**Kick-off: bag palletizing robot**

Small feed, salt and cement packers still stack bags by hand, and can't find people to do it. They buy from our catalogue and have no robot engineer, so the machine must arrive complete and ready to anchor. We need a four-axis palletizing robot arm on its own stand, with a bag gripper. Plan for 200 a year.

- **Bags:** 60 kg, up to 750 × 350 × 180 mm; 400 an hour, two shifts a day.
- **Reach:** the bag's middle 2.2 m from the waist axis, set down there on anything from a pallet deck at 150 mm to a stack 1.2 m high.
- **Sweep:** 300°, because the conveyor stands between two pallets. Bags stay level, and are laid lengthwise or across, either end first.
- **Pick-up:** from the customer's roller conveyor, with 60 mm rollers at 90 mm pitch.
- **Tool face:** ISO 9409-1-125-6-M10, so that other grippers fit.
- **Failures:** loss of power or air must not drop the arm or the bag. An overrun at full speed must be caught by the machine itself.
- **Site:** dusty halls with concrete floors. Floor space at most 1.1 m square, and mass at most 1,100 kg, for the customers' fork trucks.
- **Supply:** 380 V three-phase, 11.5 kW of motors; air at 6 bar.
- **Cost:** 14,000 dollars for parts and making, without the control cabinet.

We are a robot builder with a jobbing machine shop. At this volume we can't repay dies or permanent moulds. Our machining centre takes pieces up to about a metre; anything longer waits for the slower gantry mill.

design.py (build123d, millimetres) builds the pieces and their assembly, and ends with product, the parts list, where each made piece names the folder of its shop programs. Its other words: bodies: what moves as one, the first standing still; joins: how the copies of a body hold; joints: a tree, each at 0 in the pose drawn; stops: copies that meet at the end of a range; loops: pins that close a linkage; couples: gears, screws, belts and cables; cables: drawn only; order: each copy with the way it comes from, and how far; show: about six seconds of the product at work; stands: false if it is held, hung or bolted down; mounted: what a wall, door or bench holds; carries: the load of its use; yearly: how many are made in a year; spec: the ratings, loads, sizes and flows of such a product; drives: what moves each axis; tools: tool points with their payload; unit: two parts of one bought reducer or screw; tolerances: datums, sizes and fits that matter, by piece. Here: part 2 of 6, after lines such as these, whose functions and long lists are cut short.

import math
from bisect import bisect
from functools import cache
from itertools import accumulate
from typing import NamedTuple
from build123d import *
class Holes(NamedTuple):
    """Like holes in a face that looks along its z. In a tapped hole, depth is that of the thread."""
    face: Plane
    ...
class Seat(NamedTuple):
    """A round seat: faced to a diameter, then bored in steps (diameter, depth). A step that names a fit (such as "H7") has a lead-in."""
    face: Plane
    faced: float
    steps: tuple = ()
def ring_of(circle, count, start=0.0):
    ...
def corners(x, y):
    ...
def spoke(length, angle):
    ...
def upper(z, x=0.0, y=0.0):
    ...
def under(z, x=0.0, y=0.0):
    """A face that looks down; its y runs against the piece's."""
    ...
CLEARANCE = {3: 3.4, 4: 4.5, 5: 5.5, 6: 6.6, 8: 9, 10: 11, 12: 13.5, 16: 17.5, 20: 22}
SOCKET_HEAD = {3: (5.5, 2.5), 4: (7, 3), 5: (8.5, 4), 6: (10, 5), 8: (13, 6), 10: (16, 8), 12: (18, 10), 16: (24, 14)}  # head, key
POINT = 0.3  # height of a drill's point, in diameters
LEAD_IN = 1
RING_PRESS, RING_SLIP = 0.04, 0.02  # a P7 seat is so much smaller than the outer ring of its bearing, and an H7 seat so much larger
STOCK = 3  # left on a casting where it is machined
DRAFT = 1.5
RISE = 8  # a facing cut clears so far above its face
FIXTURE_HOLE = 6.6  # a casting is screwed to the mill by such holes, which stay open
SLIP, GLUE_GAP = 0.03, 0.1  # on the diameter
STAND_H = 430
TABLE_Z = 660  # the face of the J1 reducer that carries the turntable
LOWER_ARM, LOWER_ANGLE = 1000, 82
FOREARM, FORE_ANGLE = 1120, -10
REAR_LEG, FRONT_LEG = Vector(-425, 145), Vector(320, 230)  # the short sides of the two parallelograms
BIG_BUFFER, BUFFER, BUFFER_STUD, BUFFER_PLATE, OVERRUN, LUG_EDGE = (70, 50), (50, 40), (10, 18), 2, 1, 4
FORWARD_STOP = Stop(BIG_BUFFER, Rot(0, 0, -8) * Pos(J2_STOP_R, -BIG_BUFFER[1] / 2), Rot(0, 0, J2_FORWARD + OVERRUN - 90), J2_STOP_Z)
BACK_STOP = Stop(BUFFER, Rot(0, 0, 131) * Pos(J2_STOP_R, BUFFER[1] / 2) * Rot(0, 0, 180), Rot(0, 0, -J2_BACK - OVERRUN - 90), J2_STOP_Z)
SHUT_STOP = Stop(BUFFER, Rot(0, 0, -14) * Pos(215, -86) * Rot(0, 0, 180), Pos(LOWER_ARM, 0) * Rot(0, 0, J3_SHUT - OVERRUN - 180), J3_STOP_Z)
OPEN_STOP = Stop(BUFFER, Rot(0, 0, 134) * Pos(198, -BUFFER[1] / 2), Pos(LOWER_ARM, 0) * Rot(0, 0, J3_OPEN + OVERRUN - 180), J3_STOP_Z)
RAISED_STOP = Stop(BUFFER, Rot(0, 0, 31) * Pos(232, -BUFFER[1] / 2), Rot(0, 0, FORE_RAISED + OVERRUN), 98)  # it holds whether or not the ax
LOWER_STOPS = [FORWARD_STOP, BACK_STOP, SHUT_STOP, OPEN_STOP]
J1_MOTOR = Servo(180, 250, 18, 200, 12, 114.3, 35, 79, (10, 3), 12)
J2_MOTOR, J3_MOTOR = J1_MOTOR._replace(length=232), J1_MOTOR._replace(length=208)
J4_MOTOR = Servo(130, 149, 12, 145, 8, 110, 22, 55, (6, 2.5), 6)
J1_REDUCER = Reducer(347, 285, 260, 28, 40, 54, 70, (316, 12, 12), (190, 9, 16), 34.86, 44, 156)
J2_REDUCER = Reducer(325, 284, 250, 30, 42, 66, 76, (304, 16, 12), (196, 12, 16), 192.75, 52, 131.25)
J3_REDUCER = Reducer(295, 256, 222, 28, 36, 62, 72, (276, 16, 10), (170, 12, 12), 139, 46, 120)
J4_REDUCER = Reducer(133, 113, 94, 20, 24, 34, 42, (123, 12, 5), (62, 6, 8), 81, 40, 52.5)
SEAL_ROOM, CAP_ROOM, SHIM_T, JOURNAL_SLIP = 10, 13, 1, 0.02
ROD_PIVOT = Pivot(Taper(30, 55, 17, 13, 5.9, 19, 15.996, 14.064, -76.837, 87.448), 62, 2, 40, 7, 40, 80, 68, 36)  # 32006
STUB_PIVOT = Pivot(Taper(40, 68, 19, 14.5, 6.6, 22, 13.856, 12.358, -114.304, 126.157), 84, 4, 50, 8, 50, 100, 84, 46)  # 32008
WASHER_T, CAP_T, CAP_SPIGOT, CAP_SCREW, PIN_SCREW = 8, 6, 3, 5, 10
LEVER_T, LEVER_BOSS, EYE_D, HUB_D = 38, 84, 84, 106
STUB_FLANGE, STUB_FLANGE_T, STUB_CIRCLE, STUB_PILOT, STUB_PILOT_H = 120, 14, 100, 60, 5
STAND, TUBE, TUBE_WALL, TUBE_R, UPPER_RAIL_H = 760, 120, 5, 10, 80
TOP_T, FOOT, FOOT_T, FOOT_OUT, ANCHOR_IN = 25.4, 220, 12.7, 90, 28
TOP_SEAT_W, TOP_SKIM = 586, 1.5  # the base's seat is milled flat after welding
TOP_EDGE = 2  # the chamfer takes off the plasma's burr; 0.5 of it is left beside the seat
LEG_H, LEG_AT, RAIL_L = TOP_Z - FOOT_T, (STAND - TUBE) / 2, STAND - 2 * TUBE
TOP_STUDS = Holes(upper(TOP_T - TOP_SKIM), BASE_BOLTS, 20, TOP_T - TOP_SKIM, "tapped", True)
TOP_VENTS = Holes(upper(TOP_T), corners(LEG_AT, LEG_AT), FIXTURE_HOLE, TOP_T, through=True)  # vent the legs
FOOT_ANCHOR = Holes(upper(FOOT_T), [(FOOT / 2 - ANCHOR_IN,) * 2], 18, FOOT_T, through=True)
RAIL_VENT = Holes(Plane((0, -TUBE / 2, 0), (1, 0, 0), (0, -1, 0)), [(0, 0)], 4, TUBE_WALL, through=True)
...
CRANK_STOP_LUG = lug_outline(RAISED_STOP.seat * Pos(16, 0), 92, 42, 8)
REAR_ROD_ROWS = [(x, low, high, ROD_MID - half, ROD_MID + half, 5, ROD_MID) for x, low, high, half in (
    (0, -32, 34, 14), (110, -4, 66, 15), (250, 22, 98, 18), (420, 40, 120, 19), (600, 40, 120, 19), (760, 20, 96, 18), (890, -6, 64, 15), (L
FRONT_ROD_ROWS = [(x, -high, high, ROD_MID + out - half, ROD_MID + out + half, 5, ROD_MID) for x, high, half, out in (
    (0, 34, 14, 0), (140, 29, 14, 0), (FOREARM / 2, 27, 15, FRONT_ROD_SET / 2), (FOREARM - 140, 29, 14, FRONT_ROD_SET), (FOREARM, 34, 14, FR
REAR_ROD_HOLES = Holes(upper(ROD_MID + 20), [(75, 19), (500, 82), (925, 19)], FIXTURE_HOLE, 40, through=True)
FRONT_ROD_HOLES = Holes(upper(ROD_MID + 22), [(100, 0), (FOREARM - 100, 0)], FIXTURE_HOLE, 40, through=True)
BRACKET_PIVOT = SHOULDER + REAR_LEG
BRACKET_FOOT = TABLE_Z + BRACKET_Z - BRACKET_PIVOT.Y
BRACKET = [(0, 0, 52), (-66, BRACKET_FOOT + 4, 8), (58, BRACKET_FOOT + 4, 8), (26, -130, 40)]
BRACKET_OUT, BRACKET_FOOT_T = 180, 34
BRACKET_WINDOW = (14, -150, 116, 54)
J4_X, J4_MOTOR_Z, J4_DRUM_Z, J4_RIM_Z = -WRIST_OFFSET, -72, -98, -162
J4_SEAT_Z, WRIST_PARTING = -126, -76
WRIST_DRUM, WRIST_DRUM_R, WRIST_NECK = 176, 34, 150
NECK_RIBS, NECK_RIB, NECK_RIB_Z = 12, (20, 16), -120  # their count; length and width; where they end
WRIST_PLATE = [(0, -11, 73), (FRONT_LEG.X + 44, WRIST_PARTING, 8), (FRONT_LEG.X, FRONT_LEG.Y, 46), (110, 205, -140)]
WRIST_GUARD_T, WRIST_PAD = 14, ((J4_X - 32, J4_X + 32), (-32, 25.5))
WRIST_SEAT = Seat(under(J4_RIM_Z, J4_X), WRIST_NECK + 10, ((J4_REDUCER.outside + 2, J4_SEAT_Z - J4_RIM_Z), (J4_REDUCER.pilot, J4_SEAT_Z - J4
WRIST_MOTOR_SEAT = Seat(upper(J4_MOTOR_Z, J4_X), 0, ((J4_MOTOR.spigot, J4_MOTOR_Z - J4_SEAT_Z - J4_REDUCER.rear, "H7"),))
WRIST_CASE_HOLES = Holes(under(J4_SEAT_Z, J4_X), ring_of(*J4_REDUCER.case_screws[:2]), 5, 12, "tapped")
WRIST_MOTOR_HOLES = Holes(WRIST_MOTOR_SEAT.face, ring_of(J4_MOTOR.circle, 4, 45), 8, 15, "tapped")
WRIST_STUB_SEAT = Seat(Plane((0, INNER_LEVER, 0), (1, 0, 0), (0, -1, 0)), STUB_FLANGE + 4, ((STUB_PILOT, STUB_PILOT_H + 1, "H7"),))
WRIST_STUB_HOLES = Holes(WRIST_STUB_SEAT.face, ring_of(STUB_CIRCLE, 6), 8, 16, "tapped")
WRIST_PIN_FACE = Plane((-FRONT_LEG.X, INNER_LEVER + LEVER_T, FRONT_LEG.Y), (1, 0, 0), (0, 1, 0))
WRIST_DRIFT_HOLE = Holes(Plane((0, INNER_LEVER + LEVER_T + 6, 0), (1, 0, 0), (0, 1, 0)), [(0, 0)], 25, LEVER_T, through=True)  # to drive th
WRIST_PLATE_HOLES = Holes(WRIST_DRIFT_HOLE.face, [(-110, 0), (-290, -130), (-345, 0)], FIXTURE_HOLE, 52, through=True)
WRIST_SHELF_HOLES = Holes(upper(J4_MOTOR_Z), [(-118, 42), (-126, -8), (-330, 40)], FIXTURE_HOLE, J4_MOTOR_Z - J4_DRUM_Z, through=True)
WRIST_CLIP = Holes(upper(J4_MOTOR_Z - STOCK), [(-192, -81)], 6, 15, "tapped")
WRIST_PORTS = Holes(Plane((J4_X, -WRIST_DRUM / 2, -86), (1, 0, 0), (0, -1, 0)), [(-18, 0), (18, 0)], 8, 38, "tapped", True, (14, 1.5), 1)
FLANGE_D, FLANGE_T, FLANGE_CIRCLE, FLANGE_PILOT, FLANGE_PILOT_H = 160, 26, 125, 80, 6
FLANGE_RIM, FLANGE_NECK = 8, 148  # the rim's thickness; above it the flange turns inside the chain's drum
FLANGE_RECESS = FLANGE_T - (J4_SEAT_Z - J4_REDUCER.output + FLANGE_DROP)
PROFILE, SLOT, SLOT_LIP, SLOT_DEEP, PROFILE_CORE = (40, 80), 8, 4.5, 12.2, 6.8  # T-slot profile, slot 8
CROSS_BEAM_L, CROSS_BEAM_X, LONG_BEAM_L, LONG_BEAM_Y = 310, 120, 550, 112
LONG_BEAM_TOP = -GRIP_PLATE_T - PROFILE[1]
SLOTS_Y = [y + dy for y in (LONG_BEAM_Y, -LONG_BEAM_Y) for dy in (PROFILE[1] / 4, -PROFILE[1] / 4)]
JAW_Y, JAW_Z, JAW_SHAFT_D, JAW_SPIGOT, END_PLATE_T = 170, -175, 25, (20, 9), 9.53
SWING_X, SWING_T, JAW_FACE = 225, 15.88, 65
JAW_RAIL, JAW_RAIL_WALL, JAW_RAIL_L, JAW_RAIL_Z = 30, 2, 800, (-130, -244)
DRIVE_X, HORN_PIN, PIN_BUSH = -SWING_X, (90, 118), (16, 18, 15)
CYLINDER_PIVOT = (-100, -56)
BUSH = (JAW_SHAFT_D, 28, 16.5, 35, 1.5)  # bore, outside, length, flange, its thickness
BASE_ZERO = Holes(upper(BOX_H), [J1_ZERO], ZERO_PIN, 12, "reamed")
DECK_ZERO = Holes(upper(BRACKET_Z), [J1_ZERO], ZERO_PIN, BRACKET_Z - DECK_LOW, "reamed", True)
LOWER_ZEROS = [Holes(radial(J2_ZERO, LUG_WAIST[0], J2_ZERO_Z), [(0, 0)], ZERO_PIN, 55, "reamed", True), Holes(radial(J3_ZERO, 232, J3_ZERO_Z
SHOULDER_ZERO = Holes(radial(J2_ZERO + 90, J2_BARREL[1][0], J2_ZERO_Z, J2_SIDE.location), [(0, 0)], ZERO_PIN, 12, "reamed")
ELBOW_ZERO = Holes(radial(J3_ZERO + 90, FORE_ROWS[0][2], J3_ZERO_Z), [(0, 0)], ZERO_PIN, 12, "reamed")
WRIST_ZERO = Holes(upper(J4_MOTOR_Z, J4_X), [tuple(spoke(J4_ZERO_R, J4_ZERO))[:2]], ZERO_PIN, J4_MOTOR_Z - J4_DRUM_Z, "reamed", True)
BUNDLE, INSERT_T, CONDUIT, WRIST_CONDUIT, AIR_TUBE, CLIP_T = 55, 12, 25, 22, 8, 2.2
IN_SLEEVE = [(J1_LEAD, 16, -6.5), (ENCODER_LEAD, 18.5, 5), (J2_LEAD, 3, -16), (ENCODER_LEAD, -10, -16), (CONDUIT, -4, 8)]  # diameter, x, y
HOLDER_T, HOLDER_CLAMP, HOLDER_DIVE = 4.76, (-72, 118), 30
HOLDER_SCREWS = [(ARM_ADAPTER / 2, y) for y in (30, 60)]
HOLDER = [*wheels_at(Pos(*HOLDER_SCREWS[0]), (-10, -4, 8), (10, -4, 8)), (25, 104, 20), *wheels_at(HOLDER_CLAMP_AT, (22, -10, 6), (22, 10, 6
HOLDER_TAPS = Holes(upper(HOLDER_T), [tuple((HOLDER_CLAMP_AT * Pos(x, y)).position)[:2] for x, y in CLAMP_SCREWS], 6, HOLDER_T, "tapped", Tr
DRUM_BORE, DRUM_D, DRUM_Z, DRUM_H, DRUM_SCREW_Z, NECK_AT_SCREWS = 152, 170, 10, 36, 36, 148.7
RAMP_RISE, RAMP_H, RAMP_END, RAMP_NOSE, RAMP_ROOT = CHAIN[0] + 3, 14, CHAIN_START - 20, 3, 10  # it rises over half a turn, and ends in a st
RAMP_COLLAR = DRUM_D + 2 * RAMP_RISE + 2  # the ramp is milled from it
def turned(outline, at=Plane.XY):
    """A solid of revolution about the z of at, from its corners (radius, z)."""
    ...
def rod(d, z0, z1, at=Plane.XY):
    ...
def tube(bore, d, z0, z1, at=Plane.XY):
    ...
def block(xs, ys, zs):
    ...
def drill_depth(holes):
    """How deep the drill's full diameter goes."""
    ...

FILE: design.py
def bored(*features):
    """What the tools take away for seats and groups of holes."""
    solids = []
    for f in features:
        if isinstance(f, Seat):
            outline, top = [(0, RISE), ((f.faced or f.steps[0][0] + 2 * LEAD_IN * len(f.steps[0][2:])) / 2, RISE)] + [(f.faced / 2, 0)] * bool(f.faced), 0
            for d, depth, *fit in f.steps:
                outline += [(d / 2 + LEAD_IN, -top), (d / 2, -top - LEAD_IN)] if fit else [(d / 2, -top)]
                outline, top = outline + [(d / 2, -depth)], depth
            solids.append(turned(outline + [(0, -top)], f.face))
            continue
        r, (sink, sunk) = f.d / 2, f.sink
        outline = [(0, 3), (sink / 2, 3), (sink / 2, -sunk), (r, -sunk)] if sink else [(0, 3), (r, 3)]
        if f.through:
            outline += [(r, -f.depth - 3), (0, -f.depth - 3)]
        else:
            core, deep = {"drilled": f.d, "reamed": f.d - 0.2}.get(f.kind) or f.core, drill_depth(f)
            full = deep - 0.5 if f.kind == "reamed" else f.depth
            outline += [(r, -full)] + [(core / 2, -full), (core / 2, -deep)] * (f.kind != "drilled") + [(0, -deep - POINT * core)]
        solids += [turned(outline, Plane(f.face.location * Pos(x, y))) for x, y in f.spots]
    return solids


def as_cast(seat, steps=None):
    """The hollow that the mould leaves where a seat is bored: with stock on its walls and floors, and draft."""
    slope, top, outline = math.tan(math.radians(DRAFT + 0.5)), -RISE, []
    for d, depth, *_ in seat.steps[:steps]:
        outline += [(d / 2 - STOCK + 0.5, -top), (d / 2 - STOCK + 0.5 - (depth - STOCK - top) * slope, STOCK - depth)]
        top = depth - STOCK
    return turned([(0, RISE), *outline, (0, -top)], seat.face)


def drafted_round(d, low, mid, high, at=Plane.XY, hole=False):
    """A boss that is widest at the parting, mid; or a hole that is narrowest there."""
    slope = math.tan(math.radians(DRAFT + 0.5)) * (1 if hole else -1)
    return turned([(0, low), (d / 2 + (mid - low) * slope, low), (d / 2, mid), (d / 2 + (high - mid) * slope, high), (0, high)], at)


def belt(wheels, inset=0.0):
    """The face inside a belt that runs anticlockwise round wheels (x, y, r); one with a negative r presses it in from outside."""
    wheels = [(Vector(x, y), r - inset) for x, y, r in wheels]
    runs = [math.degrees(math.atan2((b - a).Y, (b - a).X) + math.asin((r - s) / (b - a).length)) for (a, r), (b, s) in zip(wheels, wheels[1:] + wheels[:1])]
    edges = []
    for k, (centre, r) in enumerate(wheels):
        turn = (runs[k] - runs[k - 1]) % 360 - 360 * (r < 0)
        edges.append(Edge.make_three_point_arc(*(centre + spoke(r, runs[k - 1] + share * turn - 90) for share in (0, 0.5, 1))))
        following, s = wheels[(k + 1) % len(wheels)]
        edges.append(Edge.make_line(centre + spoke(r, runs[k] - 90), following + spoke(s, runs[k] - 90)))
    return Face(Wire(edges))


def slab(wheels, levels, at=Plane.XY):
    """A belt's outline carried through levels (z, inset): draft, and rounded edges."""
    return Solid.make_loft([belt(wheels, inset).outer_wire().moved(at.location * Pos(0, 0, z)) for z, inset in levels], ruled=True)


def tapering(low, mid, high, way=1):
    """Levels for a slab with draft both ways from the parting; way -1 for a hollow."""
    slope = way * math.tan(math.radians(DRAFT))
    return [(z, abs(z - mid) * slope) for z in sorted({low, mid, high})]


def oval(x, y, length, width, angle=0):
    reach = spoke((length - width) / 2, angle)
    return [(x - reach.X, y - reach.Y, width / 2), (x + reach.X, y + reach.Y, width / 2)]


def rim_edges(shape, *levels, axis=Axis.Z):
    """The edges of shape that lie flat at these levels."""
    along = lambda edge, share: edge.position_at(share).dot(axis.direction)
    return [e for e in shape.edges() if any(all(abs(along(e, share) - z) < 1e-3 for share in (0, 0.5, 1)) for z in levels)]


def stop_lug(outline, stop, foot, root, sunk, *beyond):
    """It has its outline at the stop's buffer and grows toward its foot, where a fillet of radius root leads into a sole that is widest at the level sunk, and may go on beyond it."""
    way = math.copysign(1, stop.z - foot)
    inset = lambda z: way * (z - stop.z) * math.tan(math.radians(DRAFT))
    edge = inset(foot) - root - 1
    with BuildPart() as lug:
        add(slab(outline, [(z, inset(z)) for z in (foot, stop.end(way))]))
        roots = [e.center() for e in rim_edges(lug, foot)]
        add(slab(outline, [(z, edge + inset(sunk) - inset(foot) + abs(inset(z) - inset(sunk))) for z in (foot, sunk, *beyond)]))
        fillet([e for e in rim_edges(lug, foot) if any((e.center() - spot).length < 0.1 for spot in roots)], root)
        fillet(rim_edges(lug, stop.end(way)), LUG_EDGE)
    return lug.part


def link_section(x, y0, y1, z0, z1, n, mid, slope):
    """A link's outline at x: y0 to y1 wide at the parting, z0 to z1 thick. n: 2 an ellipse, 6 nearly square. Both halves lean in by slope."""
    y, half, edges = (y0 + y1) / 2, (y1 - y0) / 2, []
    for high in (z1 - mid, z0 - mid):
        lean = min(slope * abs(high), 0.6 * half)
        turns = [k * math.pi / 400 for k in range(401)]
        rise = [abs(math.sin(t)) ** (2 / n) if 0 < k < 400 else 0 for k, t in enumerate(turns)]
        fine = [Vector(x, y + (half - lean * r) * math.copysign(abs(math.cos(t)) ** (2 / n), math.cos(t)), mid + high * r) for t, r in zip(turns, rise)]
        run = [0, *accumulate((b - a).length for a, b in zip(fine, fine[1:]))]
        spots = [(bisect(run, s := run[-1] * k / 20) - 1, s) for k in range(1, 20)]
        points = [fine[0], *(fine[i] + (fine[i + 1] - fine[i]) * ((s - run[i]) / (run[i + 1] - run[i])) for i, s in spots), fine[-1]]
        ways = [Vector(0, -lean, way * high).normalized() * (run[-1] / 20) for way in (1, -1)]
        edges.append(Edge.make_spline(points, ways, parameters=list(range(21)), scale=False))
    return Wire(edges)


def closing(row, depth, barrel):
    """Rows that close an end over depth: as a barrel about z, or as a dome."""
    x, y0, y1, z0, z1, n, mid = row
    y, rows = (y0 + y1) / 2, []
    for f in (0.12, 0.2, 0.3, 0.4, 0.5, 0.6, 0.7, 0.8, 0.87, 0.93, 0.97, 0.99, 1):
        fz = 1 - (1 - f) ** 5 * 0.9 if barrel else f
        rows.append((x + depth * (1 - math.sqrt(1 - f * f)), y + (y0 - y) * f, y + (y1 - y) * f, mid + (z0 - mid) * fz, mid + (z1 - mid) * fz, n, mid))
    return rows


def evened(rows, count):
    """Rows at even steps, on curves that pass through the given ones and never overshoot them."""
    steps = [math.hypot(b[0] - a[0], max(abs(v - u) for u, v in zip(a[1:5], b[1:5]))) for a, b in zip(rows, rows[1:])]
    rates = [[(v - u) / h for u, v in zip(a, b)] for a, b, h in zip(rows, rows[1:], steps)]
    slopes = [rates[0], *([2 * p * q / (p + q) if p * q > 0 else 0 for p, q in zip(a, b)] for a, b in zip(rates, rates[1:])), rates[-1]]
    out = []
    for i in range(count):
        s, k = i * sum(steps) / (count - 1), 0
        while k < len(steps) - 1 and s > steps[k]:
            s, k = s - steps[k], k + 1
        t, h = s / steps[k], steps[k]
        out.append([(1 + 2 * t) * (1 - t) ** 2 * a + t * (1 - t) ** 2 * h * p + t * t * (3 - 2 * t) * b + t * t * (t - 1) * h * q for a, b, p, q in zip(rows[k], rows[k + 1], slopes[k], slopes[k + 1])])
    return out


def lofted(rows, count):
    rows = evened(rows, count)
    near = [(rows[max(k - 1, 0)], rows[min(k + 1, count - 1)]) for k in range(count)]
    steep = [min(math.hypot(1, max(abs(b[1] - a[1]), abs(b[2] - a[2])) / (b[0] - a[0])), 3) for a, b in near]
    return Solid.make_loft([link_section(*row, math.tan(math.radians(DRAFT)) * s) for row, s in zip(rows, steep)])


def link_skin(rows):
    """A link through its rows, with a barrel about each of its two axes."""
    first, last = rows[0], rows[-1]
    return lofted(closing(first, first[2], True) + rows[1:-1] + closing(last, -last[2], True)[::-1], 64)


def link_room(rows, wall, start, end, swell=lambda x: 0):
    """The room inside a link, from x = start to end; its side walls are thicker by swell."""
    rows = [(x, y0 + wall, y1 - wall, z0 + wall + swell(x), z1 - wall - swell(x), n, mid) for x, y0, y1, z0, z1, n, mid in evened(rows[1:], 40) if start <= x <= end]
    return lofted(rows, 16)


def gear_outline(teeth):
    """Involute teeth of 20 degrees, with one tooth on +x."""
    pressure = math.radians(20)
    pitch = GEAR_MODULE * teeth / 2
    base, root, tip = pitch * math.cos(pressure), pitch - 1.25 * GEAR_MODULE, pitch + GEAR_MODULE
    involute = lambda r: math.tan(a := math.acos(min(base / r, 1))) - a
    half = lambda r: math.degrees((math.pi * GEAR_MODULE / 2 - BACKLASH) / (2 * pitch) + involute(pitch) - involute(r))
    low = max(base, root)
    radii = [low + (tip - low) * (k / 4) ** 1.5 for k in range(5)]
    edges = []
    for a in (360 * k / teeth for k in range(teeth)):
        up, down = ([spoke(r, a + way * half(r)) for r in radii] for way in (-1, 1))
        foot, following = spoke(root, a + half(low)), spoke(root, a + 360 / teeth - half(low))
        edges += [Edge.make_spline(up), Edge.make_three_point_arc(up[-1], spoke(tip, a), down[-1]), Edge.make_spline(down[::-1])]
        edges += [Edge.make_three_point_arc(foot, spoke(root, a + 180 / teeth), following)]
        if low > root:
            edges += [Edge.make_line(down[0], foot), Edge.make_line(following, spoke(low, a + 360 / teeth - half(low)))]
    return Face(Wire(edges))


def eye_features(pivot, face):
    """Both bores of a pivot's eye and the cap's screw holes; face is the eye's side toward the lever."""
    outside, back = pivot.bearing.outside, Plane(face.location * Pos(0, 0, -pivot.length) * Rot(180, 0, 0))
    return (Seat(face, pivot.cap + 12, ((outside - RING_PRESS, pivot.near, "P7"), (outside - 7, pivot.length - pivot.far + 1))),
            Seat(back, pivot.cap + 12, ((outside - RING_PRESS, pivot.far, "P7"),)),
            Holes(back, ring_of(pivot.cap_circle, 4, 45), CAP_SCREW, 12, "tapped"))


def lever_features(face):
    """The bore for a rod pin, faced on both sides; face is the lever's side toward the rod."""
    back = Plane(face.location * Pos(0, 0, -LEVER_T) * Rot(180, 0, 0))
    return Seat(face, LEVER_BOSS + 8, ((ROD_PIVOT.bearing.bore, LEVER_T + 1, "H7"),)), Seat(back, LEVER_BOSS + 8)


ON_INNER, ON_OUTER = INNER_LEVER + LEVER_T + ROD_PIVOT.gap, OUTER_LEVER - ROD_PIVOT.gap
REAR_ROD_EYES = (under(ON_INNER), upper(ON_OUTER, LOWER_ARM))
FRONT_ROD_EYES = (upper(ON_OUTER), under(ON_INNER, FOREARM))
FORE_EYE = eye_features(STUB_PIVOT, upper(WRIST_HUB, FOREARM))
CRANK_EYE = eye_features(STUB_PIVOT, under(CRANK_HUB))
CRANK_LEVERS = [lever_features(under(OUTER_LEVER, leg.X, leg.Y)) for leg in (REAR_LEG, FRONT_LEG)]
BRACKET_LEVER = lever_features(upper(INNER_LEVER + LEVER_T))
WRIST_LEVER = lever_features(WRIST_PIN_FACE)
BRACKET_SOLE = Plane((0, BRACKET_FOOT, 0), (1, 0, 0), (0, -1, 0))
BRACKET_FOOT_HOLES = Holes(BRACKET_SOLE, [(-x - BRACKET_PIVOT.X, y) for x, y in BRACKET_SCREWS], 12, 21, "tapped")
BRACKET_DOWEL_HOLES = Holes(BRACKET_SOLE, [(-x - BRACKET_PIVOT.X, y) for x, y in BRACKET_DOWELS], 8, 14, "reamed")
BRACKET_CLAMP_HOLES = Holes(upper(INNER_LEVER + LEVER_T), [(-25, -70), (25, -70), (0, -300)], FIXTURE_HOLE, LEVER_T, through=True)
SOCKET_TAPS = Holes(upper(PLATE_T), [(c.at[0] + x, c.at[1] + y) for c in (POWER, SIGNAL) for x, y in c.spots], 4, PLATE_T, "tapped", True)
HATCH_TAPS = Holes(upper(PLATE_T, *BOARD_AT), HATCH_SCREWS, 4, PLATE_T, "tapped", True)
BOARD_TAPS = Holes(upper(PLATE_T), BOARD_HOLES, 3, PLATE_T, "tapped", True)
CROSS_BEAM_HOLES = Holes(Plane((0, PROFILE[1] / 2, 0), (1, 0, 0), (0, 1, 0)), [(0, y) for y in SLOTS_Y], CLEARANCE[8], PROFILE[1], through=True)
LONG_BEAM_TAPS = [Holes(face, [(0, PROFILE[1] / 4), (0, -PROFILE[1] / 4)], 8, 24, "tapped") for face in (upper(LONG_BEAM_L / 2), under(-LONG_BEAM_L / 2))]
JAW_SHAFT_TAPS = [Holes(face(way * (LONG_BEAM_L / 2 + JAW_SPIGOT[1])), [(0, 0)], 10, 25, "tapped") for face, way in ((upper, 1), (under, -1))]
JAW_RAIL_HOLES = [Holes(Plane((way * JAW_RAIL / 2, 0, 0), (0, 1, 0), (way, 0, 0)), [(0, SWING_X), (0, -SWING_X)], d, JAW_RAIL_WALL, through=True)
                  for way, d in ((1, CLEARANCE[8]), (-1, 14.5))]  # the head passes the inner wall, and bears on the outer
SWING_BUSH = Seat(upper(SWING_T), 0, ((BUSH[1], SWING_T + 0.5, "H7"),))
SWING_TAPS = Holes(Plane((JAW_FACE, 0, SWING_T / 2), (0, 1, 0), (-1, 0, 0)), [(z, 0) for z in JAW_RAIL_Z], 8, 17, "tapped")
HORN_HOLE, LUG_HOLE = (Holes(upper(SWING_T), [pin], PIN_BUSH[1], SWING_T, "reamed", True) for pin in (HORN_PIN, CYLINDER_PIVOT))
DRIVE_ARM_HOLES = Holes(upper(SWING_T), [(70, -60), (64, 70)], FIXTURE_HOLE, SWING_T, through=True)
LUG_TAPS = Holes(Plane((-LONG_BEAM_Y, LONG_BEAM_TOP, SWING_T / 2), (1, 0, 0), (0, -1, 0)), [(PROFILE[1] / 4, 0), (-PROFILE[1] / 4, 0)], 8, 15, "tapped")
LONG_BEAM_HOLES = Holes(Plane((PROFILE[0] / 2, 0, -DRIVE_X), (0, 1, 0), (1, 0, 0)), LUG_TAPS.spots, CLEARANCE[8], PROFILE[0], through=True)


# Turned pieces: the outer and the inner outline, each (diameter, z) from the bottom up.

def stepped(z, *steps, edge=0.5):
    """An outer outline from z up, through steps (diameter, length), with its outer corners chamfered."""
    outline = []
    for (before, _), (d, length), (after, _) in zip(((0, 0), *steps), steps, (*steps[1:], (0, 0))):
        outline += [(d - 2 * edge, z), (d, z + edge)] if edge and before < d - 2 * edge else [(d, z)]
        z += length
        outline += [(d, z - edge), (d - 2 * edge, z)] if edge and after < d - 2 * edge else [(d, z)]
    return outline


def hollowed(z, *steps, edge=0.5):
    """An inner outline, likewise."""
    return [(1000 - d, z) for d, z in stepped(z, *[(1000 - d, length) for d, length in steps], edge=edge)]


def spacer_outline(pivot):
    return stepped(0, (pivot.abutment, pivot.spacer)), hollowed(0, (pivot.bearing.bore + 0.3, pivot.spacer))


def washer_outline(pivot):
    """For a countersunk screw M10, ISO 10642."""
    return stepped(0, (pivot.washer, WASHER_T)), [(CLEARANCE[PIN_SCREW], 0), (CLEARANCE[PIN_SCREW], WASHER_T - 5.7), (22.4, WASHER_T)]


def cap_outline(pivot):
    return stepped(-CAP_SPIGOT, (pivot.bearing.outside - 0.1, CAP_SPIGOT), (pivot.cap, CAP_T), edge=1), []


def cap_holes(pivot):
    return Holes(upper(CAP_T), ring_of(pivot.cap_circle, 4, 45), CLEARANCE[CAP_SCREW], CAP_T, through=True)


def stop_outline(grip, *steps):
    """A stop that stands in a bored seat, held by a sunk screw."""
    outside = stepped(0, *steps, edge=1)
    return outside, hollowed(0, (CLEARANCE[STOP_SCREW], grip), (SOCKET_HEAD[STOP_SCREW][0] + 2, outside[-1][1] - grip), edge=0)


def journal(pivot):
    """Collar and journal of a pin; the journal ends short, so that the washer clamps both inner rings, the spacer and the shims."""
    return (pivot.collar, pivot.gap + SEAL_ROOM), (pivot.bearing.bore - JOURNAL_SLIP, 2 * pivot.bearing.width + pivot.shoulder - 1)


ROD_PIN = stepped(1 - LEVER_T, (ROD_PIVOT.bearing.bore - 0.02, LEVER_T - 1), *journal(ROD_PIVOT), edge=1)
ROD_PIN_TAPS = [Holes(face, [(0, 0)], PIN_SCREW, 20, "tapped") for face in (upper(ROD_PIN[-1][1]), under(ROD_PIN[0][1]))]
STUB_SHAFT = stepped(-STUB_PILOT_H, (STUB_PILOT - 0.03, STUB_PILOT_H), (STUB_FLANGE, STUB_FLANGE_T), *journal(STUB_PIVOT), edge=1)
STUB_TAP = Holes(upper(STUB_SHAFT[-1][1]), [(0, 0)], PIN_SCREW, 20, "tapped")
STUB_FLANGE_HOLES = Holes(upper(STUB_FLANGE_T), ring_of(STUB_CIRCLE, 6), CLEARANCE[8], STUB_FLANGE_T, through=True, sink=(14, 8))
SLEEVE_L = TABLE_Z + PEDESTAL_H + 3 - STAND_H - BASE_SEAT_Z
SLEEVE = ([(SLEEVE_FIT - 1.5, -28), *stepped(-26, (SLEEVE_FIT + SLEEVE_PRESS, 26), (SLEEVE_OD, SLEEVE_L - 24), (SLEEVE_SEAL, 21), edge=0), (SLEEVE_SEAL - 2, SLEEVE_L)],
          hollowed(-28, (SLEEVE_OD - 2 * SLEEVE_WALL, SLEEVE_L + 28), edge=1.5))
STOP_PIN = stop_outline(STOP_PIN_GRIP, (STOP_D, STOP_PIN_DEEP + STOP_PIN_H))
STOP_POST = stop_outline(STOP_POST_GRIP, (POST_FOOT, STOP_POST_DEEP + POST_FOOT_H), (STOP_D, STOP_POST_H))
WHEEL_BLANK = (stepped(0, (GEAR_MODULE * (WHEEL_TEETH + 2) - 0.04, WHEEL_T), edge=1), hollowed(0, (WHEEL_BORE, WHEEL_T), edge=1))
WHEEL_HOLES = Holes(upper(WHEEL_T), ring_of(WHEEL_CIRCLE, 6), CLEARANCE[8], WHEEL_T, through=True)
PINION_Z, PINION_FACE, PINION_NECK, PINION_HUB, PINION_BORE_L, PINION_KEYWAY_L, PINION_SINK = WHEEL_Z - 2, WHEEL_T + 4, 42, 54, 66, 50, 14
PINION_L = PEDESTAL_H - J1_MOTOR.shaft_length + PINION_BORE_L - PINION_Z
PINION_KEYWAY = J1_MOTOR.shaft / 2 + J1_MOTOR.key[1] + 0.3
PINION_TIPS, PINION_NECK_L, PINION_RELIEF = GEAR_MODULE * (PINION_TEETH + 2) - 0.04, 30, (43, 8)
PINION_BLANK = ([(PINION_TIPS - 2, 0), (PINION_TIPS, 1), *stepped(0, (PINION_TIPS, PINION_FACE), (PINION_NECK, PINION_NECK_L), (PINION_HUB, 1), edge=0)[1:-1], (PINION_HUB, PINION_L - 1), (PINION_HUB - 2, PINION_L)],
                [*hollowed(0, (20, PINION_SINK), (CLEARANCE[12], PINION_L - PINION_BORE_L - PINION_SINK), (J1_MOTOR.shaft, PINION_BORE_L - PINION_KEYWAY_L - PINION_RELIEF[1]), PINION_RELIEF,
                           (J1_MOTOR.shaft, PINION_KEYWAY_L - 1), edge=0), (J1_MOTOR.shaft + 2, PINION_L)])
TOOL_FLANGE = (stepped(0, (FLANGE_D, FLANGE_RIM), (FLANGE_NECK, FLANGE_T - FLANGE_RIM), edge=1),  # with its plug, it shuts the J4 reducer's grease in
               [*hollowed(0, (FLANGE_PILOT, FLANGE_PILOT_H), edge=1)[:2], (FLANGE_PILOT, FLANGE_PILOT_H), (0, FLANGE_PILOT_H), (0, FLANGE_T - FLANGE_RECESS),
                (J4_REDUCER.carrier, FLANGE_T - FLANGE_RECESS), *hollowed(0, (J4_REDUCER.carrier, FLANGE_T), edge=1)[2:]])
DRUM = stepped(DRUM_Z, (RAMP_COLLAR, RAMP_H), (DRUM_D, DRUM_H - RAMP_H), edge=1), hollowed(DRUM_Z, (DRUM_BORE, DRUM_H), edge=1)
JAW_SHAFT = stepped(-LONG_BEAM_L / 2 - JAW_SPIGOT[1], (JAW_SPIGOT[0] - SLIP, JAW_SPIGOT[1]), (JAW_SHAFT_D - 0.02, LONG_BEAM_L), (JAW_SPIGOT[0] - SLIP, JAW_SPIGOT[1]))
CENTRING_RING = (stepped(-FLANGE_PILOT_H, (FLANGE_PILOT - 0.04, 2 * FLANGE_PILOT_H - 0.5), edge=1), hollowed(-FLANGE_PILOT_H, (68, 2 * FLANGE_PILOT_H - 0.5)))


# ======================================================================================================== castings

def rounded_square(side, r):
    return [(x, y, r) for x, y in corners(side / 2 - r, side / 2 - r)]


def face_milled(reach, z):
    """What the face mill clears above z, when its centre keeps within reach."""
    (x0, x1), (y0, y1) = reach
    return slab([(x, y, FACE_MILL / 2) for x, y in ((x1, y1), (x0, y1), (x0, y0), (x1, y0))], [(z, 0), (z + RISE, 0)])

def base_cores():
    """The inside of the cone, with a pad under its roof for the carrier's screws; and the way for the cables to it from the connector plate."""
    roof, foot = BASE_ROOF_Z + 2, CONE_FOOT - BASE_WALL - 2
    hollow = turned([(0, -25), (foot - 1, -25), (foot, SOLE_H), (foot - 2, BASE_T - 6), (CONE_TOP - 3, roof - 10), (CONE_TOP - 16, roof), (BASE_ROOF.faced / 2 + 2, roof),
                     (BASE_ROOF.faced / 2 - 3, BASE_ROOF_Z - STOCK), (SLEEVE_FIT / 2 - STOCK, BASE_ROOF_Z - STOCK), (SLEEVE_FIT / 2 - STOCK - 1.2, BASE_H + 8), (0, BASE_H + 8)])
    half, low, high = BOX_W / 2 - BOX_WALL - 4, BOX_FLOOR - BOX_FACE.origin.Z, BOX_H - BOX_WALL - 8 - BOX_FACE.origin.Z
    mouth = belt([(x, (low + high) / 2 + y, 14) for x, y in corners(half - 14, (high - low) / 2 - 14)]).moved(BOX_FACE.offset(20).location)
    x, r = STOP_CIRCLE / 2, STOP_BOSS / 2
    boss = Solid.make_loft([belt([(x + r - 8, y - 8, 8), (x - r + 30, y - 30, 30), (x - r + 30, 30 - y, 30), (x + r - 8, 8 - y, 8)]).outer_wire().moved(Pos(0, 0, z))
                            for y, z in ((r, BASE_BOSS_Z), (POST_GUSSETS / 2, BOX_H - BOX_WALL))], ruled=True)
    return hollow - boss, Solid.extrude(mouth, BOX_FACE.z_dir * -235) - boss


def reducer_core(r, m, seat, wall, mid, at=Plane.XY):
    """The core for a reducer's seat and its motor's hole, along z, with a print at each end."""
    floor, pilot, outside, spigot = seat - r.rear - 2 + STOCK, r.pilot / 2 - STOCK, r.outside / 2 - 2, m.spigot / 2 - STOCK - 0.5
    return turned([(0, wall - 56), (spigot - 1.4, wall - 56), (spigot, wall), (pilot - 16, wall), (pilot - 11, floor), (pilot - 0.7, floor), (pilot, seat + STOCK),
                   (outside, seat + STOCK), (outside + 0.3, mid), (outside - 1, mid + 55), (0, mid + 55)], at)


@cache
def base_skin():
    with BuildPart() as skin:
        add(slab(rounded_square(BASE, BASE_R), tapering(SOLE_H, SOLE_H, BASE_T)))
        fillet(rim_edges(skin, BASE_T), 6)
        add(slab(rounded_square(SOLE, BASE_R - 25), tapering(-STOCK, SOLE_H, SOLE_H)))
        with BuildSketch(Plane.XZ):
            with BuildLine():
                Polyline((0, BASE_T - 2), (CONE_FOOT + 8, BASE_T - 2), (CONE_FOOT + 6, BASE_T + 0.5), (CONE_FOOT - 5, BASE_T + 7), (CONE_TOP + 4, BASE_H - 12),
                         (CONE_TOP - 6, BASE_H - 4), (BASE_SEAT.faced / 2 - 2, BASE_H - 3), (BASE_SEAT.faced / 2 - 4, BASE_H + STOCK), (0, BASE_H + STOCK), close=True)
            make_face()
        revolve(axis=Axis.Z)
        box = slab([(BOX_END - 4, BOX_W / 2 - 10, 10), (150, BOX_W / 2 - 10, 10), (150, 10 - BOX_W / 2, 10), (BOX_END - 4, 10 - BOX_W / 2, 10)], tapering(SOLE_H, SOLE_H, BOX_H))
        add(box.fillet(5, rim_edges(box, BOX_H)))
        add(turned([(0, -POST_PAD_H - 4), (POST_PAD / 2 + 6, -POST_PAD_H - 4), (POST_PAD / 2, 0), (0, 0)], BASE_STOP_SEAT.face))
        add(as_cast(BASE_SEAT, 1), mode=Mode.SUBTRACT)
    return skin.part


def make_base():
    with BuildPart() as base:
        add(base_skin())
        for core in base_cores():
            add(core, mode=Mode.SUBTRACT)
        split(bisect_by=Plane.XY)
        split(bisect_by=BOX_FACE, keep=Keep.BOTTOM)
        add(bored(BASE_SEAT, BASE_ROOF, BASE_STOP_SEAT), mode=Mode.SUBTRACT)
        add(bored(BASE_CARRIER_HOLES, BASE_STUD_HOLES, BASE_CLAMP_HOLES, BASE_STOP_HOLE, BASE_EARTH, BASE_DRAIN, BASE_ZERO, BOX_SCREWS), mode=Mode.SUBTRACT)
    return base.part


def ridge(low, high):
    """All between two levels that close in on each other away from y = 0, where the turntable's mould is parted."""
    fall = 300 * math.tan(math.radians(1.1))
    outline = [(-300, low + fall), (0, low), (300, low + fall), (300, high - fall), (0, high), (-300, high - fall)]
    return Solid.extrude(Face(Wire.make_polygon([(-500, y, z) for y, z in outline])), (1000, 0, 0))


def turntable_room():
    """The gear chamber, the room for the pinion under its motor, and the way for the cable sleeve."""
    top, shaft = CHAMBER_TOP + 3, upper(0, 0, J1_MOTOR_Y)
    chamber = turned([(0, -40), (J1_REDUCER.pilot / 2 - STOCK, -40), (J1_REDUCER.pilot / 2 - STOCK, J1_REDUCER.rear - 1), (CHAMBER_D / 2, J1_REDUCER.rear - 1), (CHAMBER_D / 2, top - 6),
                      (CHAMBER_D / 2 - 6, top), (58, top), (53, CHAMBER_TOP - STOCK), (41, CHAMBER_TOP - STOCK), (41, top + 8), (36, top + 13), (36, PEDESTAL_H + 40), (0, PEDESTAL_H + 40)])
    pinion = turned([(0, WHEEL_Z - 8), (31, WHEEL_Z - 8), (32, DECK_LOW + 14), (68, DECK_TOP + 8), (68, PEDESTAL_H - 34), (58, PEDESTAL_H - 24), (J1_MOTOR.spigot / 2 - STOCK, PEDESTAL_H - 24),
                     (J1_MOTOR.spigot / 2 - STOCK, PEDESTAL_H - 8), (0, PEDESTAL_H - 8)], shaft)
    return chamber + pinion + slab(PEDESTAL, [(DECK_TOP + 6, PEDESTAL_WALL), (PEDESTAL_H - 35, PEDESTAL_WALL)])


def cheek_core():
    """The room under the shoulder, with the boss of the stop pin standing in it, and its window in the underside."""
    boss = rod(STOP_BOSS, 0, DECK_STOP_HOLE.face.origin.Z + STOP_PIN_THREAD, upper(0, -STOP_CIRCLE / 2))
    return slab(CHEEK_ROOM, tapering(-8, 0, 50), Plane.XZ) - boss, slab(oval(*CHEEK_WINDOW), tapering(-6, 0, 42), Plane.XZ)


def shoulder_core():
    return reducer_core(J2_REDUCER, J2_MOTOR, J2_SEAT_Y, J2_WALL, 0, J2_INNER.offset(-J2_RIM))


@cache
def turntable_skin():
    x, z = J2_AT
    cheek = lambda r, back: [(x, z, r), (x - 36 + back, z - 158 + back / 2, 72), (-200 + back / 2, DECK_LOW + 54, 48), (-142, DECK_LOW + 54, 44)]
    with BuildPart() as skin:
        deck = slab(DECK, [(0, 0), (DECK_TOP + 20, 0)]) & ridge(DECK_LOW - 1, DECK_TOP + 1)
        add(deck)
        r, (flare, rise) = COLLAR_D / 2 + STOCK, COLLAR_FLARE
        add(turned([(0, -12), (r, -12), (r, DECK_LOW - rise), (r + flare, DECK_LOW + 4), (r + flare, DECK_LOW + 10), (0, DECK_LOW + 10)]) & ridge(-2 * STOCK, DECK_TOP))
        add(slab(PEDESTAL, [(DECK_TOP - 10, 0), (PEDESTAL_H + 10, 0)]) & ridge(0, PEDESTAL_H + 2 * STOCK + 1))
        add(turned([(0, J2_RIM + STOCK), (J2_BARREL[0][0] - 1, J2_RIM + STOCK), *J2_BARREL, (0, J2_MOTOR_Y - STOCK)], J2_INNER.offset(-J2_RIM)))
        add(Solid.make_loft([belt(cheek(r, back)).outer_wire().moved(Plane.XZ.offset(-y).location) for y, r, back in ((27, 177, 1), (0, 178, 0), (-52, 160, 6), (-76, 122, 20))], ruled=True))
        add(block((-150, -60), (-75, 26), (DECK_TOP - 10, PEDESTAL_H)) & ridge(0, PEDESTAL_H - 6))  # the web between cheek and pedestal
        for outline, stop in zip(J2_LUGS, (FORWARD_STOP, BACK_STOP)):
            lug = slab(outline, tapering(stop.end(-1), 0, stop.end(1)))
            add(lug.fillet(LUG_EDGE, rim_edges(lug, stop.end(-1), stop.end(1))).moved(J2_SIDE.location))
        with BuildSketch(Plane.YZ.offset(-190)):  # the cove between the deck and the shoulder housing
            with BuildLine():
                Polyline((20, DECK_TOP + 52), (20, DECK_TOP - 8), (78, DECK_TOP - 8), (78, DECK_TOP - 2))
                RadiusArc((78, DECK_TOP - 2), (26, DECK_TOP + 52), 56)
                Line((26, DECK_TOP + 52), (20, DECK_TOP + 52))
            make_face()
        extrude(amount=105)
    return skin.part


def make_turntable():
    with BuildPart() as table:
        add(turntable_skin())
        for core in (turntable_room(), shoulder_core(), *cheek_core()):
            add(core, mode=Mode.SUBTRACT)
        for reach in PEDESTAL_SEATS:
            add(face_milled(reach, PEDESTAL_H), mode=Mode.SUBTRACT)
        add(face_milled(BRACKET_SEAT, BRACKET_Z), mode=Mode.SUBTRACT)
        add(tube(COLLAR_D, COLLAR_D + 20, -1, GUARD_TOP + 2), mode=Mode.SUBTRACT)
        for seat in (J1_SEAT, J1_BEARING_SEAT, J1_MOTOR_SEAT, J1_SEAL_SEAT, J2_SEAT, J2_MOTOR_SEAT, DECK_STOP_SEAT):
            add(bored(seat), mode=Mode.SUBTRACT)
        add(bored(J1_CASE_HOLES, J1_MOTOR_HOLES, J1_PORTS, J2_CASE_HOLES, J2_MOTOR_HOLES, J2_PORTS), mode=Mode.SUBTRACT)
        add(bored(DECK_BRACKET_HOLES, DECK_DOWELS, DECK_HOLES, DECK_STOP_HOLE, DECK_ZERO, SHOULDER_ZERO, GLAND_HOLES, *GUARD_HOLES), mode=Mode.SUBTRACT)
    return table.part


@cache
def bracket_casting():
    mid, inner, outer = INNER_LEVER + LEVER_T / 2, INNER_LEVER + 1, INNER_LEVER + LEVER_T - 1
    with BuildPart() as casting:
        add(slab(BRACKET, tapering(inner, mid, BRACKET_OUT)))
        with BuildSketch(Plane.YZ):  # the flanges run out toward the top
            Polygon((80, outer), (80, BRACKET_OUT + 5), (BRACKET_FOOT + 20, BRACKET_OUT + 5), (-80, outer), align=None)
        extrude(amount=150, both=True, mode=Mode.SUBTRACT)
        fillet(rim_edges(casting, inner), 8)
        foot = BRACKET_FOOT + BRACKET_FOOT_T + 10
        add(slab([(2, -110, 42), (-47, foot, 10), (39, foot, 10)], [(outer + 0.5, 2), (BRACKET_OUT + 6, -0.5)]), mode=Mode.SUBTRACT)
        add(slab(oval(*BRACKET_WINDOW, 90), tapering(inner - 4, mid, BRACKET_OUT, -1)), mode=Mode.SUBTRACT)
        add(drafted_round(LEVER_BOSS, INNER_LEVER - STOCK, mid, INNER_LEVER + LEVER_T + STOCK))
    return casting.part


def make_rod_bracket():
    with BuildPart() as bracket:
        add(bracket_casting())
        split(bisect_by=BRACKET_SOLE, keep=Keep.BOTTOM)
        for feature in (*BRACKET_LEVER, BRACKET_FOOT_HOLES, BRACKET_DOWEL_HOLES, BRACKET_CLAMP_HOLES):
            add(bored(feature), mode=Mode.SUBTRACT)
    return bracket.part


def window_cores(windows, low, mid, high):
    return [slab(oval(*window), tapering(low, mid, high)) for window in windows]


@cache
def lower_arm_skin():
    with BuildPart() as skin:
        add(link_skin(LOWER_ROWS))
        for x in LOWER_PADS:
            add(slab(oval(x, 0, CLAMP[0] + 16, CLAMP[1] + 8, 90), [(LOWER_PAD_OUT - 16, -3), (LOWER_PAD_OUT, 0)]))
        ear = slab(LOWER_EAR, tapering(LOWER_LUG_FOOT, LOWER_MID, LOWER_EAR_TOP))
        add(ear.fillet(10, rim_edges(ear, LOWER_EAR_TOP)))
        add(stop_lug(SHOULDER_LUG, FORWARD_STOP, LOWER_LUG_FOOT, 18, LOWER_MID, LOWER_MID + 40))
        for outline, stop, root in ((SHUT_LUG, SHUT_STOP, 8), (OPEN_LUG, OPEN_STOP, 5)):
            add(stop_lug(outline, stop, LOWER_LUG_FOOT, root, LOWER_LUG_FOOT + 10))
        add(turned([(0, -14), (16, -14), (13, 0), (0, 0)], upper(LOWER_PAD_OUT, *LOWER_FIXTURE[0])))
        add([as_cast(LOWER_J2_SEAT), as_cast(LOWER_J3_SEAT)], mode=Mode.SUBTRACT)
        for floor, bowl, flare in ((LOWER_J2_FLOOR, J2_BOWL, 22), (LOWER_J3_FLOOR, J3_BOWL, 14)):
            add(turned([(0, STOCK), (floor.faced / 2 - 1, STOCK), (bowl / 2, 9), (bowl / 2 + flare, 80), (0, 80)], floor.face), mode=Mode.SUBTRACT)
    return skin.part


@cache
def lower_arm_room():
    """One core, borne by its prints in the windows. The ribs behind the stops and the bosses for the clamps stand inside it."""
    with BuildPart() as room:
        add(link_room(LOWER_ROWS, LOWER_WALL, *LOWER_ROOM))
        add([rod(d, 0, 200, upper(0, x)) for d, x in zip(LOWER_HUBS, (0, LOWER_ARM))], mode=Mode.SUBTRACT)
        add([slab(oval(*rib), [(0, 0), (200, 0)]) for rib in LOWER_RIBS], mode=Mode.SUBTRACT)
        for x in LOWER_PADS:
            add(slab(oval(x, 0, CLAMP[0] + 8, 24, 90), [(LOWER_PAD_OUT - 27, 0), (LOWER_PAD_OUT, -5)]), mode=Mode.SUBTRACT)
        add(window_cores(LOWER_WINDOWS, 6, LOWER_MID, 184))
    return room.part


def make_lower_arm():
    with BuildPart() as arm:
        add(lower_arm_skin())
        add(lower_arm_room(), mode=Mode.SUBTRACT)
        add(bored(LOWER_J2_SEAT, LOWER_J3_SEAT, LOWER_J2_FLOOR, LOWER_J3_FLOOR), mode=Mode.SUBTRACT)
        length, width, depth = J3_CHANNEL
        add(slab(oval(length / 2, 0, length + width, width), [(-1, 0), (depth, 0)], upper(J3_FACE, LOWER_ARM).rotated((0, 0, J3_CHANNEL_ANGLE))), mode=Mode.SUBTRACT)
        add(bored(LOWER_J2_HOLES, LOWER_J3_HOLES, LOWER_STUB_HOLES, LOWER_OUTLET, LOWER_J3_OUTLET, LOWER_CLAMP_TAPS, *LOWER_CLAMP_HOLES), mode=Mode.SUBTRACT)
        add(bored(*LOWER_ZEROS, *(stop.tap for stop in LOWER_STOPS)), mode=Mode.SUBTRACT)
    return arm.part


@cache
def forearm_skin():
    end = upper(0, FOREARM)
    with BuildPart() as skin:
        add(link_skin(FORE_ROWS))
        add(turned([(0, J3_MOTOR_Z - STOCK), (130, J3_MOTOR_Z - STOCK), (138, -62), (0, -62)]))
        add(turned([(0, 16), (J3_RIM_D / 2 + 0.5, 16), (J3_RIM_D / 2, J3_RIM + STOCK), (0, J3_RIM + STOCK)]))
        add(drafted_round(HUB_D, WRIST_HUB - STUB_PIVOT.length - STOCK, FORE_MID, WRIST_HUB + STOCK, end))
        for outline in FORE_LUGS:
            lug = slab(outline, tapering(FORE_LUG_Z[0], FORE_MID, FORE_LUG_Z[1]))
            add(lug.fillet(LUG_EDGE, rim_edges(lug, *FORE_LUG_Z)))
        add(stop_lug(FORE_POST, RAISED_STOP, J3_RIM - 3, 9, J3_RIM - 11))
        for clip in FORE_CLIPS:
            add(turned([(0, 0), (15, 0), (19, -14), (0, -14)], Plane(clip.places()[0])))
        add(drafted_round(STUB_PIVOT.bearing.outside - 14, -40, FORE_MID, 70, end, hole=True), mode=Mode.SUBTRACT)
    return skin.part


def forearm_swell(x):
    return FORE_SWELL * math.cos(math.pi * min(abs(x - FORE_WINDOWS[1][0]) / FORE_SWELL_L, 0.5)) ** 2


@cache
def forearm_room():
    with BuildPart() as room:
        add(link_room(FORE_ROWS, FORE_WALL, *FORE_ROOM, forearm_swell))
        for outline in (FORE_HUB, *(oval(*rib) for rib in FORE_RIBS)):
            add(slab(outline, [(-90, 0), (60, 0)]), mode=Mode.SUBTRACT)
        add(window_cores(FORE_WINDOWS, -90, FORE_MID, 76))
    return room.part


def elbow_core():
    return reducer_core(J3_REDUCER, J3_MOTOR, J3_SEAT_Z, J3_WALL, FORE_MID)


def make_forearm():
    with BuildPart() as arm:
        add(forearm_skin())
        add(forearm_room(), mode=Mode.SUBTRACT)
        add(elbow_core(), mode=Mode.SUBTRACT)
        for feature in (FORE_SEAT, FORE_MOTOR_SEAT, *FORE_EYE):
            add(bored(feature), mode=Mode.SUBTRACT)
        add(bored(FORE_CASE_HOLES, FORE_MOTOR_HOLES, FORE_PORTS, FORE_LUG_HOLE, ELBOW_ZERO, *FORE_CLIPS, *FORE_CLAMP_HOLES), mode=Mode.SUBTRACT)
    return arm.part


@cache
def crank_casting():
    low, high = CRANK_MID - CRANK_T / 2, CRANK_MID + CRANK_T / 2
    with BuildPart() as casting:
        add(slab(CRANK, tapering(low, CRANK_MID, high)))
        fillet(rim_edges(casting, low, high), 6)
        for way in (1, -1):
            add(slab(CRANK_POCKET, [(CRANK_MID + way * CRANK_WEB / 2, 3), (CRANK_MID + way * (CRANK_T / 2 + 1), 0)]), mode=Mode.SUBTRACT)
        add(slab([(CRANK_LUG + x, CRANK_LUG_TOP - 18 + y, 4) for x, y in corners(26, 14)], tapering(low + 3, CRANK_MID, high - 3)))
        add(stop_lug(CRANK_STOP_LUG, RAISED_STOP, low - 1, 9, CRANK_MID, high - 4))
        add(drafted_round(HUB_D + 2, CRANK_HUB - STOCK, CRANK_MID, CRANK_HUB + STUB_PIVOT.length + STOCK))
        for leg in (REAR_LEG, FRONT_LEG):
            add(drafted_round(LEVER_BOSS - 10, OUTER_LEVER - STOCK, CRANK_MID, OUTER_LEVER + LEVER_T + STOCK, upper(0, leg.X, leg.Y)))
        add(drafted_round(STUB_PIVOT.bearing.outside - 14, CRANK_HUB - 10, CRANK_MID, CRANK_HUB + 95, hole=True), mode=Mode.SUBTRACT)
    return casting.part


def make_bell_crank():
    with BuildPart() as crank:
        add(crank_casting())
        for feature in (*CRANK_EYE, *CRANK_LEVERS[0], *CRANK_LEVERS[1], *CRANK_HOLES, CRANK_CLAMP_TAPS, RAISED_STOP.tap):
            add(bored(feature), mode=Mode.SUBTRACT)
    return crank.part

def rod_casting(rows, eyes):
    with BuildPart() as casting:
        add(lofted(rows, 20))
        for eye in eyes:
            x, (low, high) = eye.origin.X, sorted((eye.origin.Z, eye.offset(-ROD_PIVOT.length).origin.Z))
            add(drafted_round(EYE_D + 2, low - STOCK, ROD_MID, high + STOCK, upper(0, x)))
            add(drafted_round(ROD_PIVOT.bearing.outside - 13, low - 6, ROD_MID, high + 6, upper(0, x), hole=True), mode=Mode.SUBTRACT)
    return casting.part


def levelling_rod(rows, eyes, holes):
    with BuildPart() as link:
        add(rod_casting(rows, eyes))
        for feature in (*eye_features(ROD_PIVOT, eyes[0]), *eye_features(ROD_PIVOT, eyes[1]), holes):
            add(bored(feature), mode=Mode.SUBTRACT)
    return link.part


def make_rear_rod():
    return levelling_rod(REAR_ROD_ROWS, REAR_ROD_EYES, REAR_ROD_HOLES)


def make_front_rod():
    return levelling_rod(FRONT_ROD_ROWS, FRONT_ROD_EYES, FRONT_ROD_HOLES)


@cache
def wrist_casting():
    side, half = Plane((0, 0, 0), (-1, 0, 0), (0, 1, 0)), WRIST_DRUM / 2
    inner, outer, parting = INNER_LEVER - STOCK + 1, INNER_LEVER + LEVER_T + STOCK - 1, WRIST_PARTING
    with BuildPart() as casting:
        outlines = [belt(WRIST_PLATE).outer_wire().moved(side.location * Pos(0, FRONT_LEG.Y, w) * Rot(lean, 0, 0) * Pos(0, -FRONT_LEG.Y)) for w, lean in ((inner, 1.1), (outer, -1.1))]
        add(Solid.make_loft(outlines, ruled=True))  # the post thins toward its top
        fillet([edge for face in casting.faces().sort_by(SortBy.AREA)[-2:] for edge in face.edges()], 6)
        drum = [(J4_X + x, y, r) for x, y, r in rounded_square(WRIST_DRUM, WRIST_DRUM_R)]
        deck = [(-88, outer - 12, 14), (-FRONT_LEG.X - 32, outer - 12, 14), drum[2], drum[3], (-104, 25, 16)]
        add(slab(deck, [(J4_DRUM_Z, 4), (J4_DRUM_Z + 4, 0.5), (parting, 0), (J4_MOTOR_Z - STOCK, 0.03)]))
        (x0, x1), (y0, y1) = WRIST_PAD
        add(slab([(x, y, FACE_MILL / 2) for x, y in ((x1, y1), (x0, y1), (x0, y0), (x1, y0))], [(J4_MOTOR_Z - STOCK - 1, 0.3), (J4_MOTOR_Z + STOCK, 0.6)]))
        add(turned([(0, J4_RIM_Z - STOCK), (WRIST_NECK / 2 - 1, J4_RIM_Z - STOCK), (WRIST_NECK / 2 + 1, J4_DRUM_Z - 8), (WRIST_NECK / 2 + 7, J4_DRUM_Z + 1), (0, J4_DRUM_Z + 1)], upper(0, J4_X)))
        add([slab(oval(x, y, *NECK_RIB, 360 * (k + 0.5) / NECK_RIBS), [(NECK_RIB_Z, 3), (NECK_RIB_Z + 3, 1), (J4_DRUM_Z + 2, 0)], upper(0, J4_X))
             for k, (x, y) in enumerate(ring_of(WRIST_NECK - 4, NECK_RIBS, 180 / NECK_RIBS))])
        with BuildSketch(Plane.YZ.offset(J4_X - half)):  # the guard in front of the motor
            with BuildLine():
                Polyline((inner + 10, 50), (inner + 10, parting), (WRIST_DRUM_R - half - 6, parting), (WRIST_DRUM_R - half - 4, -22))
                RadiusArc((WRIST_DRUM_R - half - 4, -22), (WRIST_DRUM_R - half + 14, -4), 20)
                RadiusArc((WRIST_DRUM_R - half + 14, -4), (inner + 10, 50), -150)
            make_face()
        guard = extrude(amount=WRIST_GUARD_T + 2, mode=Mode.PRIVATE)
        add(guard & slab(oval(J4_X - half + WRIST_GUARD_T / 2 + 0.5, 0, 400, WRIST_GUARD_T, 90), [(parting - 1, 0), (60, 2.6)]))
        add(as_cast(WRIST_SEAT, 1), mode=Mode.SUBTRACT)
        add(drafted_round(J4_MOTOR.spigot - 7, J4_SEAT_Z - 6, parting, J4_MOTOR_Z + 6, upper(0, J4_X), hole=True), mode=Mode.SUBTRACT)
    return casting.part


def make_wrist_housing():
    with BuildPart() as wrist:
        add(wrist_casting())
        add(face_milled(WRIST_PAD, J4_MOTOR_Z), mode=Mode.SUBTRACT)
        for feature in (WRIST_SEAT, WRIST_MOTOR_SEAT, WRIST_STUB_SEAT, *WRIST_LEVER):
            add(bored(feature), mode=Mode.SUBTRACT)
        add(bored(WRIST_CASE_HOLES, WRIST_MOTOR_HOLES, WRIST_STUB_HOLES, WRIST_DRIFT_HOLE, WRIST_PLATE_HOLES, WRIST_SHELF_HOLES, WRIST_CLIP, WRIST_PORTS, WRIST_ZERO), mode=Mode.SUBTRACT)
    return wrist.part


# ======================================================================================================== stand

def box_tube(width, height, wall, length):
    with BuildPart() as piece:
        with BuildSketch():
            RectangleRounded(width, height, 2 * wall)
            RectangleRounded(width - 2 * wall, height - 2 * wall, wall, mode=Mode.SUBTRACT)
        extrude(amount=length / 2, both=True)
    return piece.part


def make_leg():
    return box_tube(TUBE, TUBE, TUBE_WALL, LEG_H)


def stand_rail(height):
    with BuildPart() as rail:
        add(box_tube(height, TUBE, TUBE_WALL, RAIL_L))
        add(bored(RAIL_VENT), mode=Mode.SUBTRACT)
    return rail.part


def make_upper_rail():
    return stand_rail(UPPER_RAIL_H)


def make_lower_rail():
    return stand_rail(TUBE)


def make_top_plate():
    with BuildPart() as plate:
        with BuildSketch():
            RectangleRounded(STAND, STAND, TUBE_R)
        extrude(amount=TOP_T)
        chamfer(rim_edges(plate, 0, TOP_T), TOP_EDGE)
        with BuildSketch(Plane.XY.offset(TOP_T - TOP_SKIM)):
            Rectangle(STAND, TOP_SEAT_W)
        extrude(amount=TOP_SKIM, taper=-45, mode=Mode.SUBTRACT)
        add(bored(TOP_STUDS, TOP_VENTS), mode=Mode.SUBTRACT)
    return plate.part


def make_foot_plate():
    with BuildPart() as plate:
        with BuildSketch():
            RectangleRounded(FOOT, FOOT, TUBE_R)
        extrude(amount=FOOT_T)
        add(bored(FOOT_ANCHOR), mode=Mode.SUBTRACT)
    return plate.part


# ======================================================================================================== base and waist

def connector_plate_outline():
    with BuildSketch() as outline:
        RectangleRounded(PLATE_W, PLATE_H, 6)
        with Locations(*BOX_SCREWS.spots):
            Circle(CLEARANCE[5] / 2, mode=Mode.SUBTRACT)
        for connector in (POWER, SIGNAL):
            with Locations(connector.at):
                RectangleRounded(*connector.cut, 3, mode=Mode.SUBTRACT)
        with Locations(BOARD_AT):
            RectangleRounded(*HATCH_WINDOW, 2, mode=Mode.SUBTRACT)
        with Locations(AIR_INLET, GREASE_OUTLET):
            Circle(UNION_D / 2 + 0.25, mode=Mode.SUBTRACT)
    return outline.sketch


def make_connector_plate():
    with BuildPart() as plate:
        extrude(connector_plate_outline(), PLATE_T)
        add(bored(SOCKET_TAPS, HATCH_TAPS), mode=Mode.SUBTRACT)
    return plate.part


def hatch_outline(window=False):
    with BuildSketch() as outline:
        RectangleRounded(*HATCH, 6)
        with Locations(*HATCH_SCREWS):
            Circle(CLEARANCE[4] / 2, mode=Mode.SUBTRACT)
        if window:
            RectangleRounded(*HATCH_WINDOW, 2, mode=Mode.SUBTRACT)
    return outline.sketch


def make_battery_hatch():
    with BuildPart() as hatch:
        extrude(hatch_outline(), PLATE_T)
        add(bored(BOARD_TAPS), mode=Mode.SUBTRACT)
    return hatch.part


def make_hatch_gasket():
    with BuildPart() as gasket:
        extrude(hatch_outline(window=True), GASKET_T)
    return gasket.part


def make_harness_tab():
    with BuildPart() as tab:
        Box(*TAB, TAB_L)
        add(bored(TAB_HOLES), mode=Mode.SUBTRACT)
    return tab.part


def gland_outline():
    with BuildSketch() as outline:
        add(belt([(0, 0, GLAND / 2), *((x, y, 9) for x, y in GLAND_SCREWS)]))
        Circle(GLAND_BORE / 2, mode=Mode.SUBTRACT)
    return outline.sketch


def make_harness_gland():
    """It turns with the turntable, and takes the harness's twist off the motors' plugs."""
    with BuildPart() as gland:
        extrude(gland_outline(), GLAND_T, dir=(0, 0, 1))
        add(bored(GLAND_SCREW_HOLES), mode=Mode.SUBTRACT)
    return gland.part


def grommet_outline(seat):
    with BuildSketch() as outline:
        Circle(seat / 2 + GROMMET_SQUEEZE)
        for d, x, y in IN_SLEEVE:
            with Locations((x, y)):
                Circle(d / 2, mode=Mode.SUBTRACT)
    return outline.sketch


def make_harness_grommet():
    """The gland squeezes it onto the cables. A knife cut from each hole to the rim, which lets them in, is left out"""
    with BuildPart() as grommet:
        extrude(grommet_outline(GLAND_BORE), GROMMET_T)
    return grommet.part


def make_harness_insert():
    """Likewise in the clamp behind the connector plate, so that J1's twist and pull end there and not at the contacts."""
    with BuildPart() as insert:
        extrude(grommet_outline(BUNDLE), INSERT_T)
    return insert.part


def holder_outline():
    with BuildSketch() as outline:
        add(belt(HOLDER))
        with Locations(*HOLDER_SCREWS):
            Circle(CLEARANCE[6] / 2, mode=Mode.SUBTRACT)
    return outline.sketch


def make_conduit_holder():
    with BuildPart() as holder:
        extrude(holder_outline(), HOLDER_T, dir=(0, 0, 1))
        add(bored(HOLDER_TAPS), mode=Mode.SUBTRACT)
    return holder.part
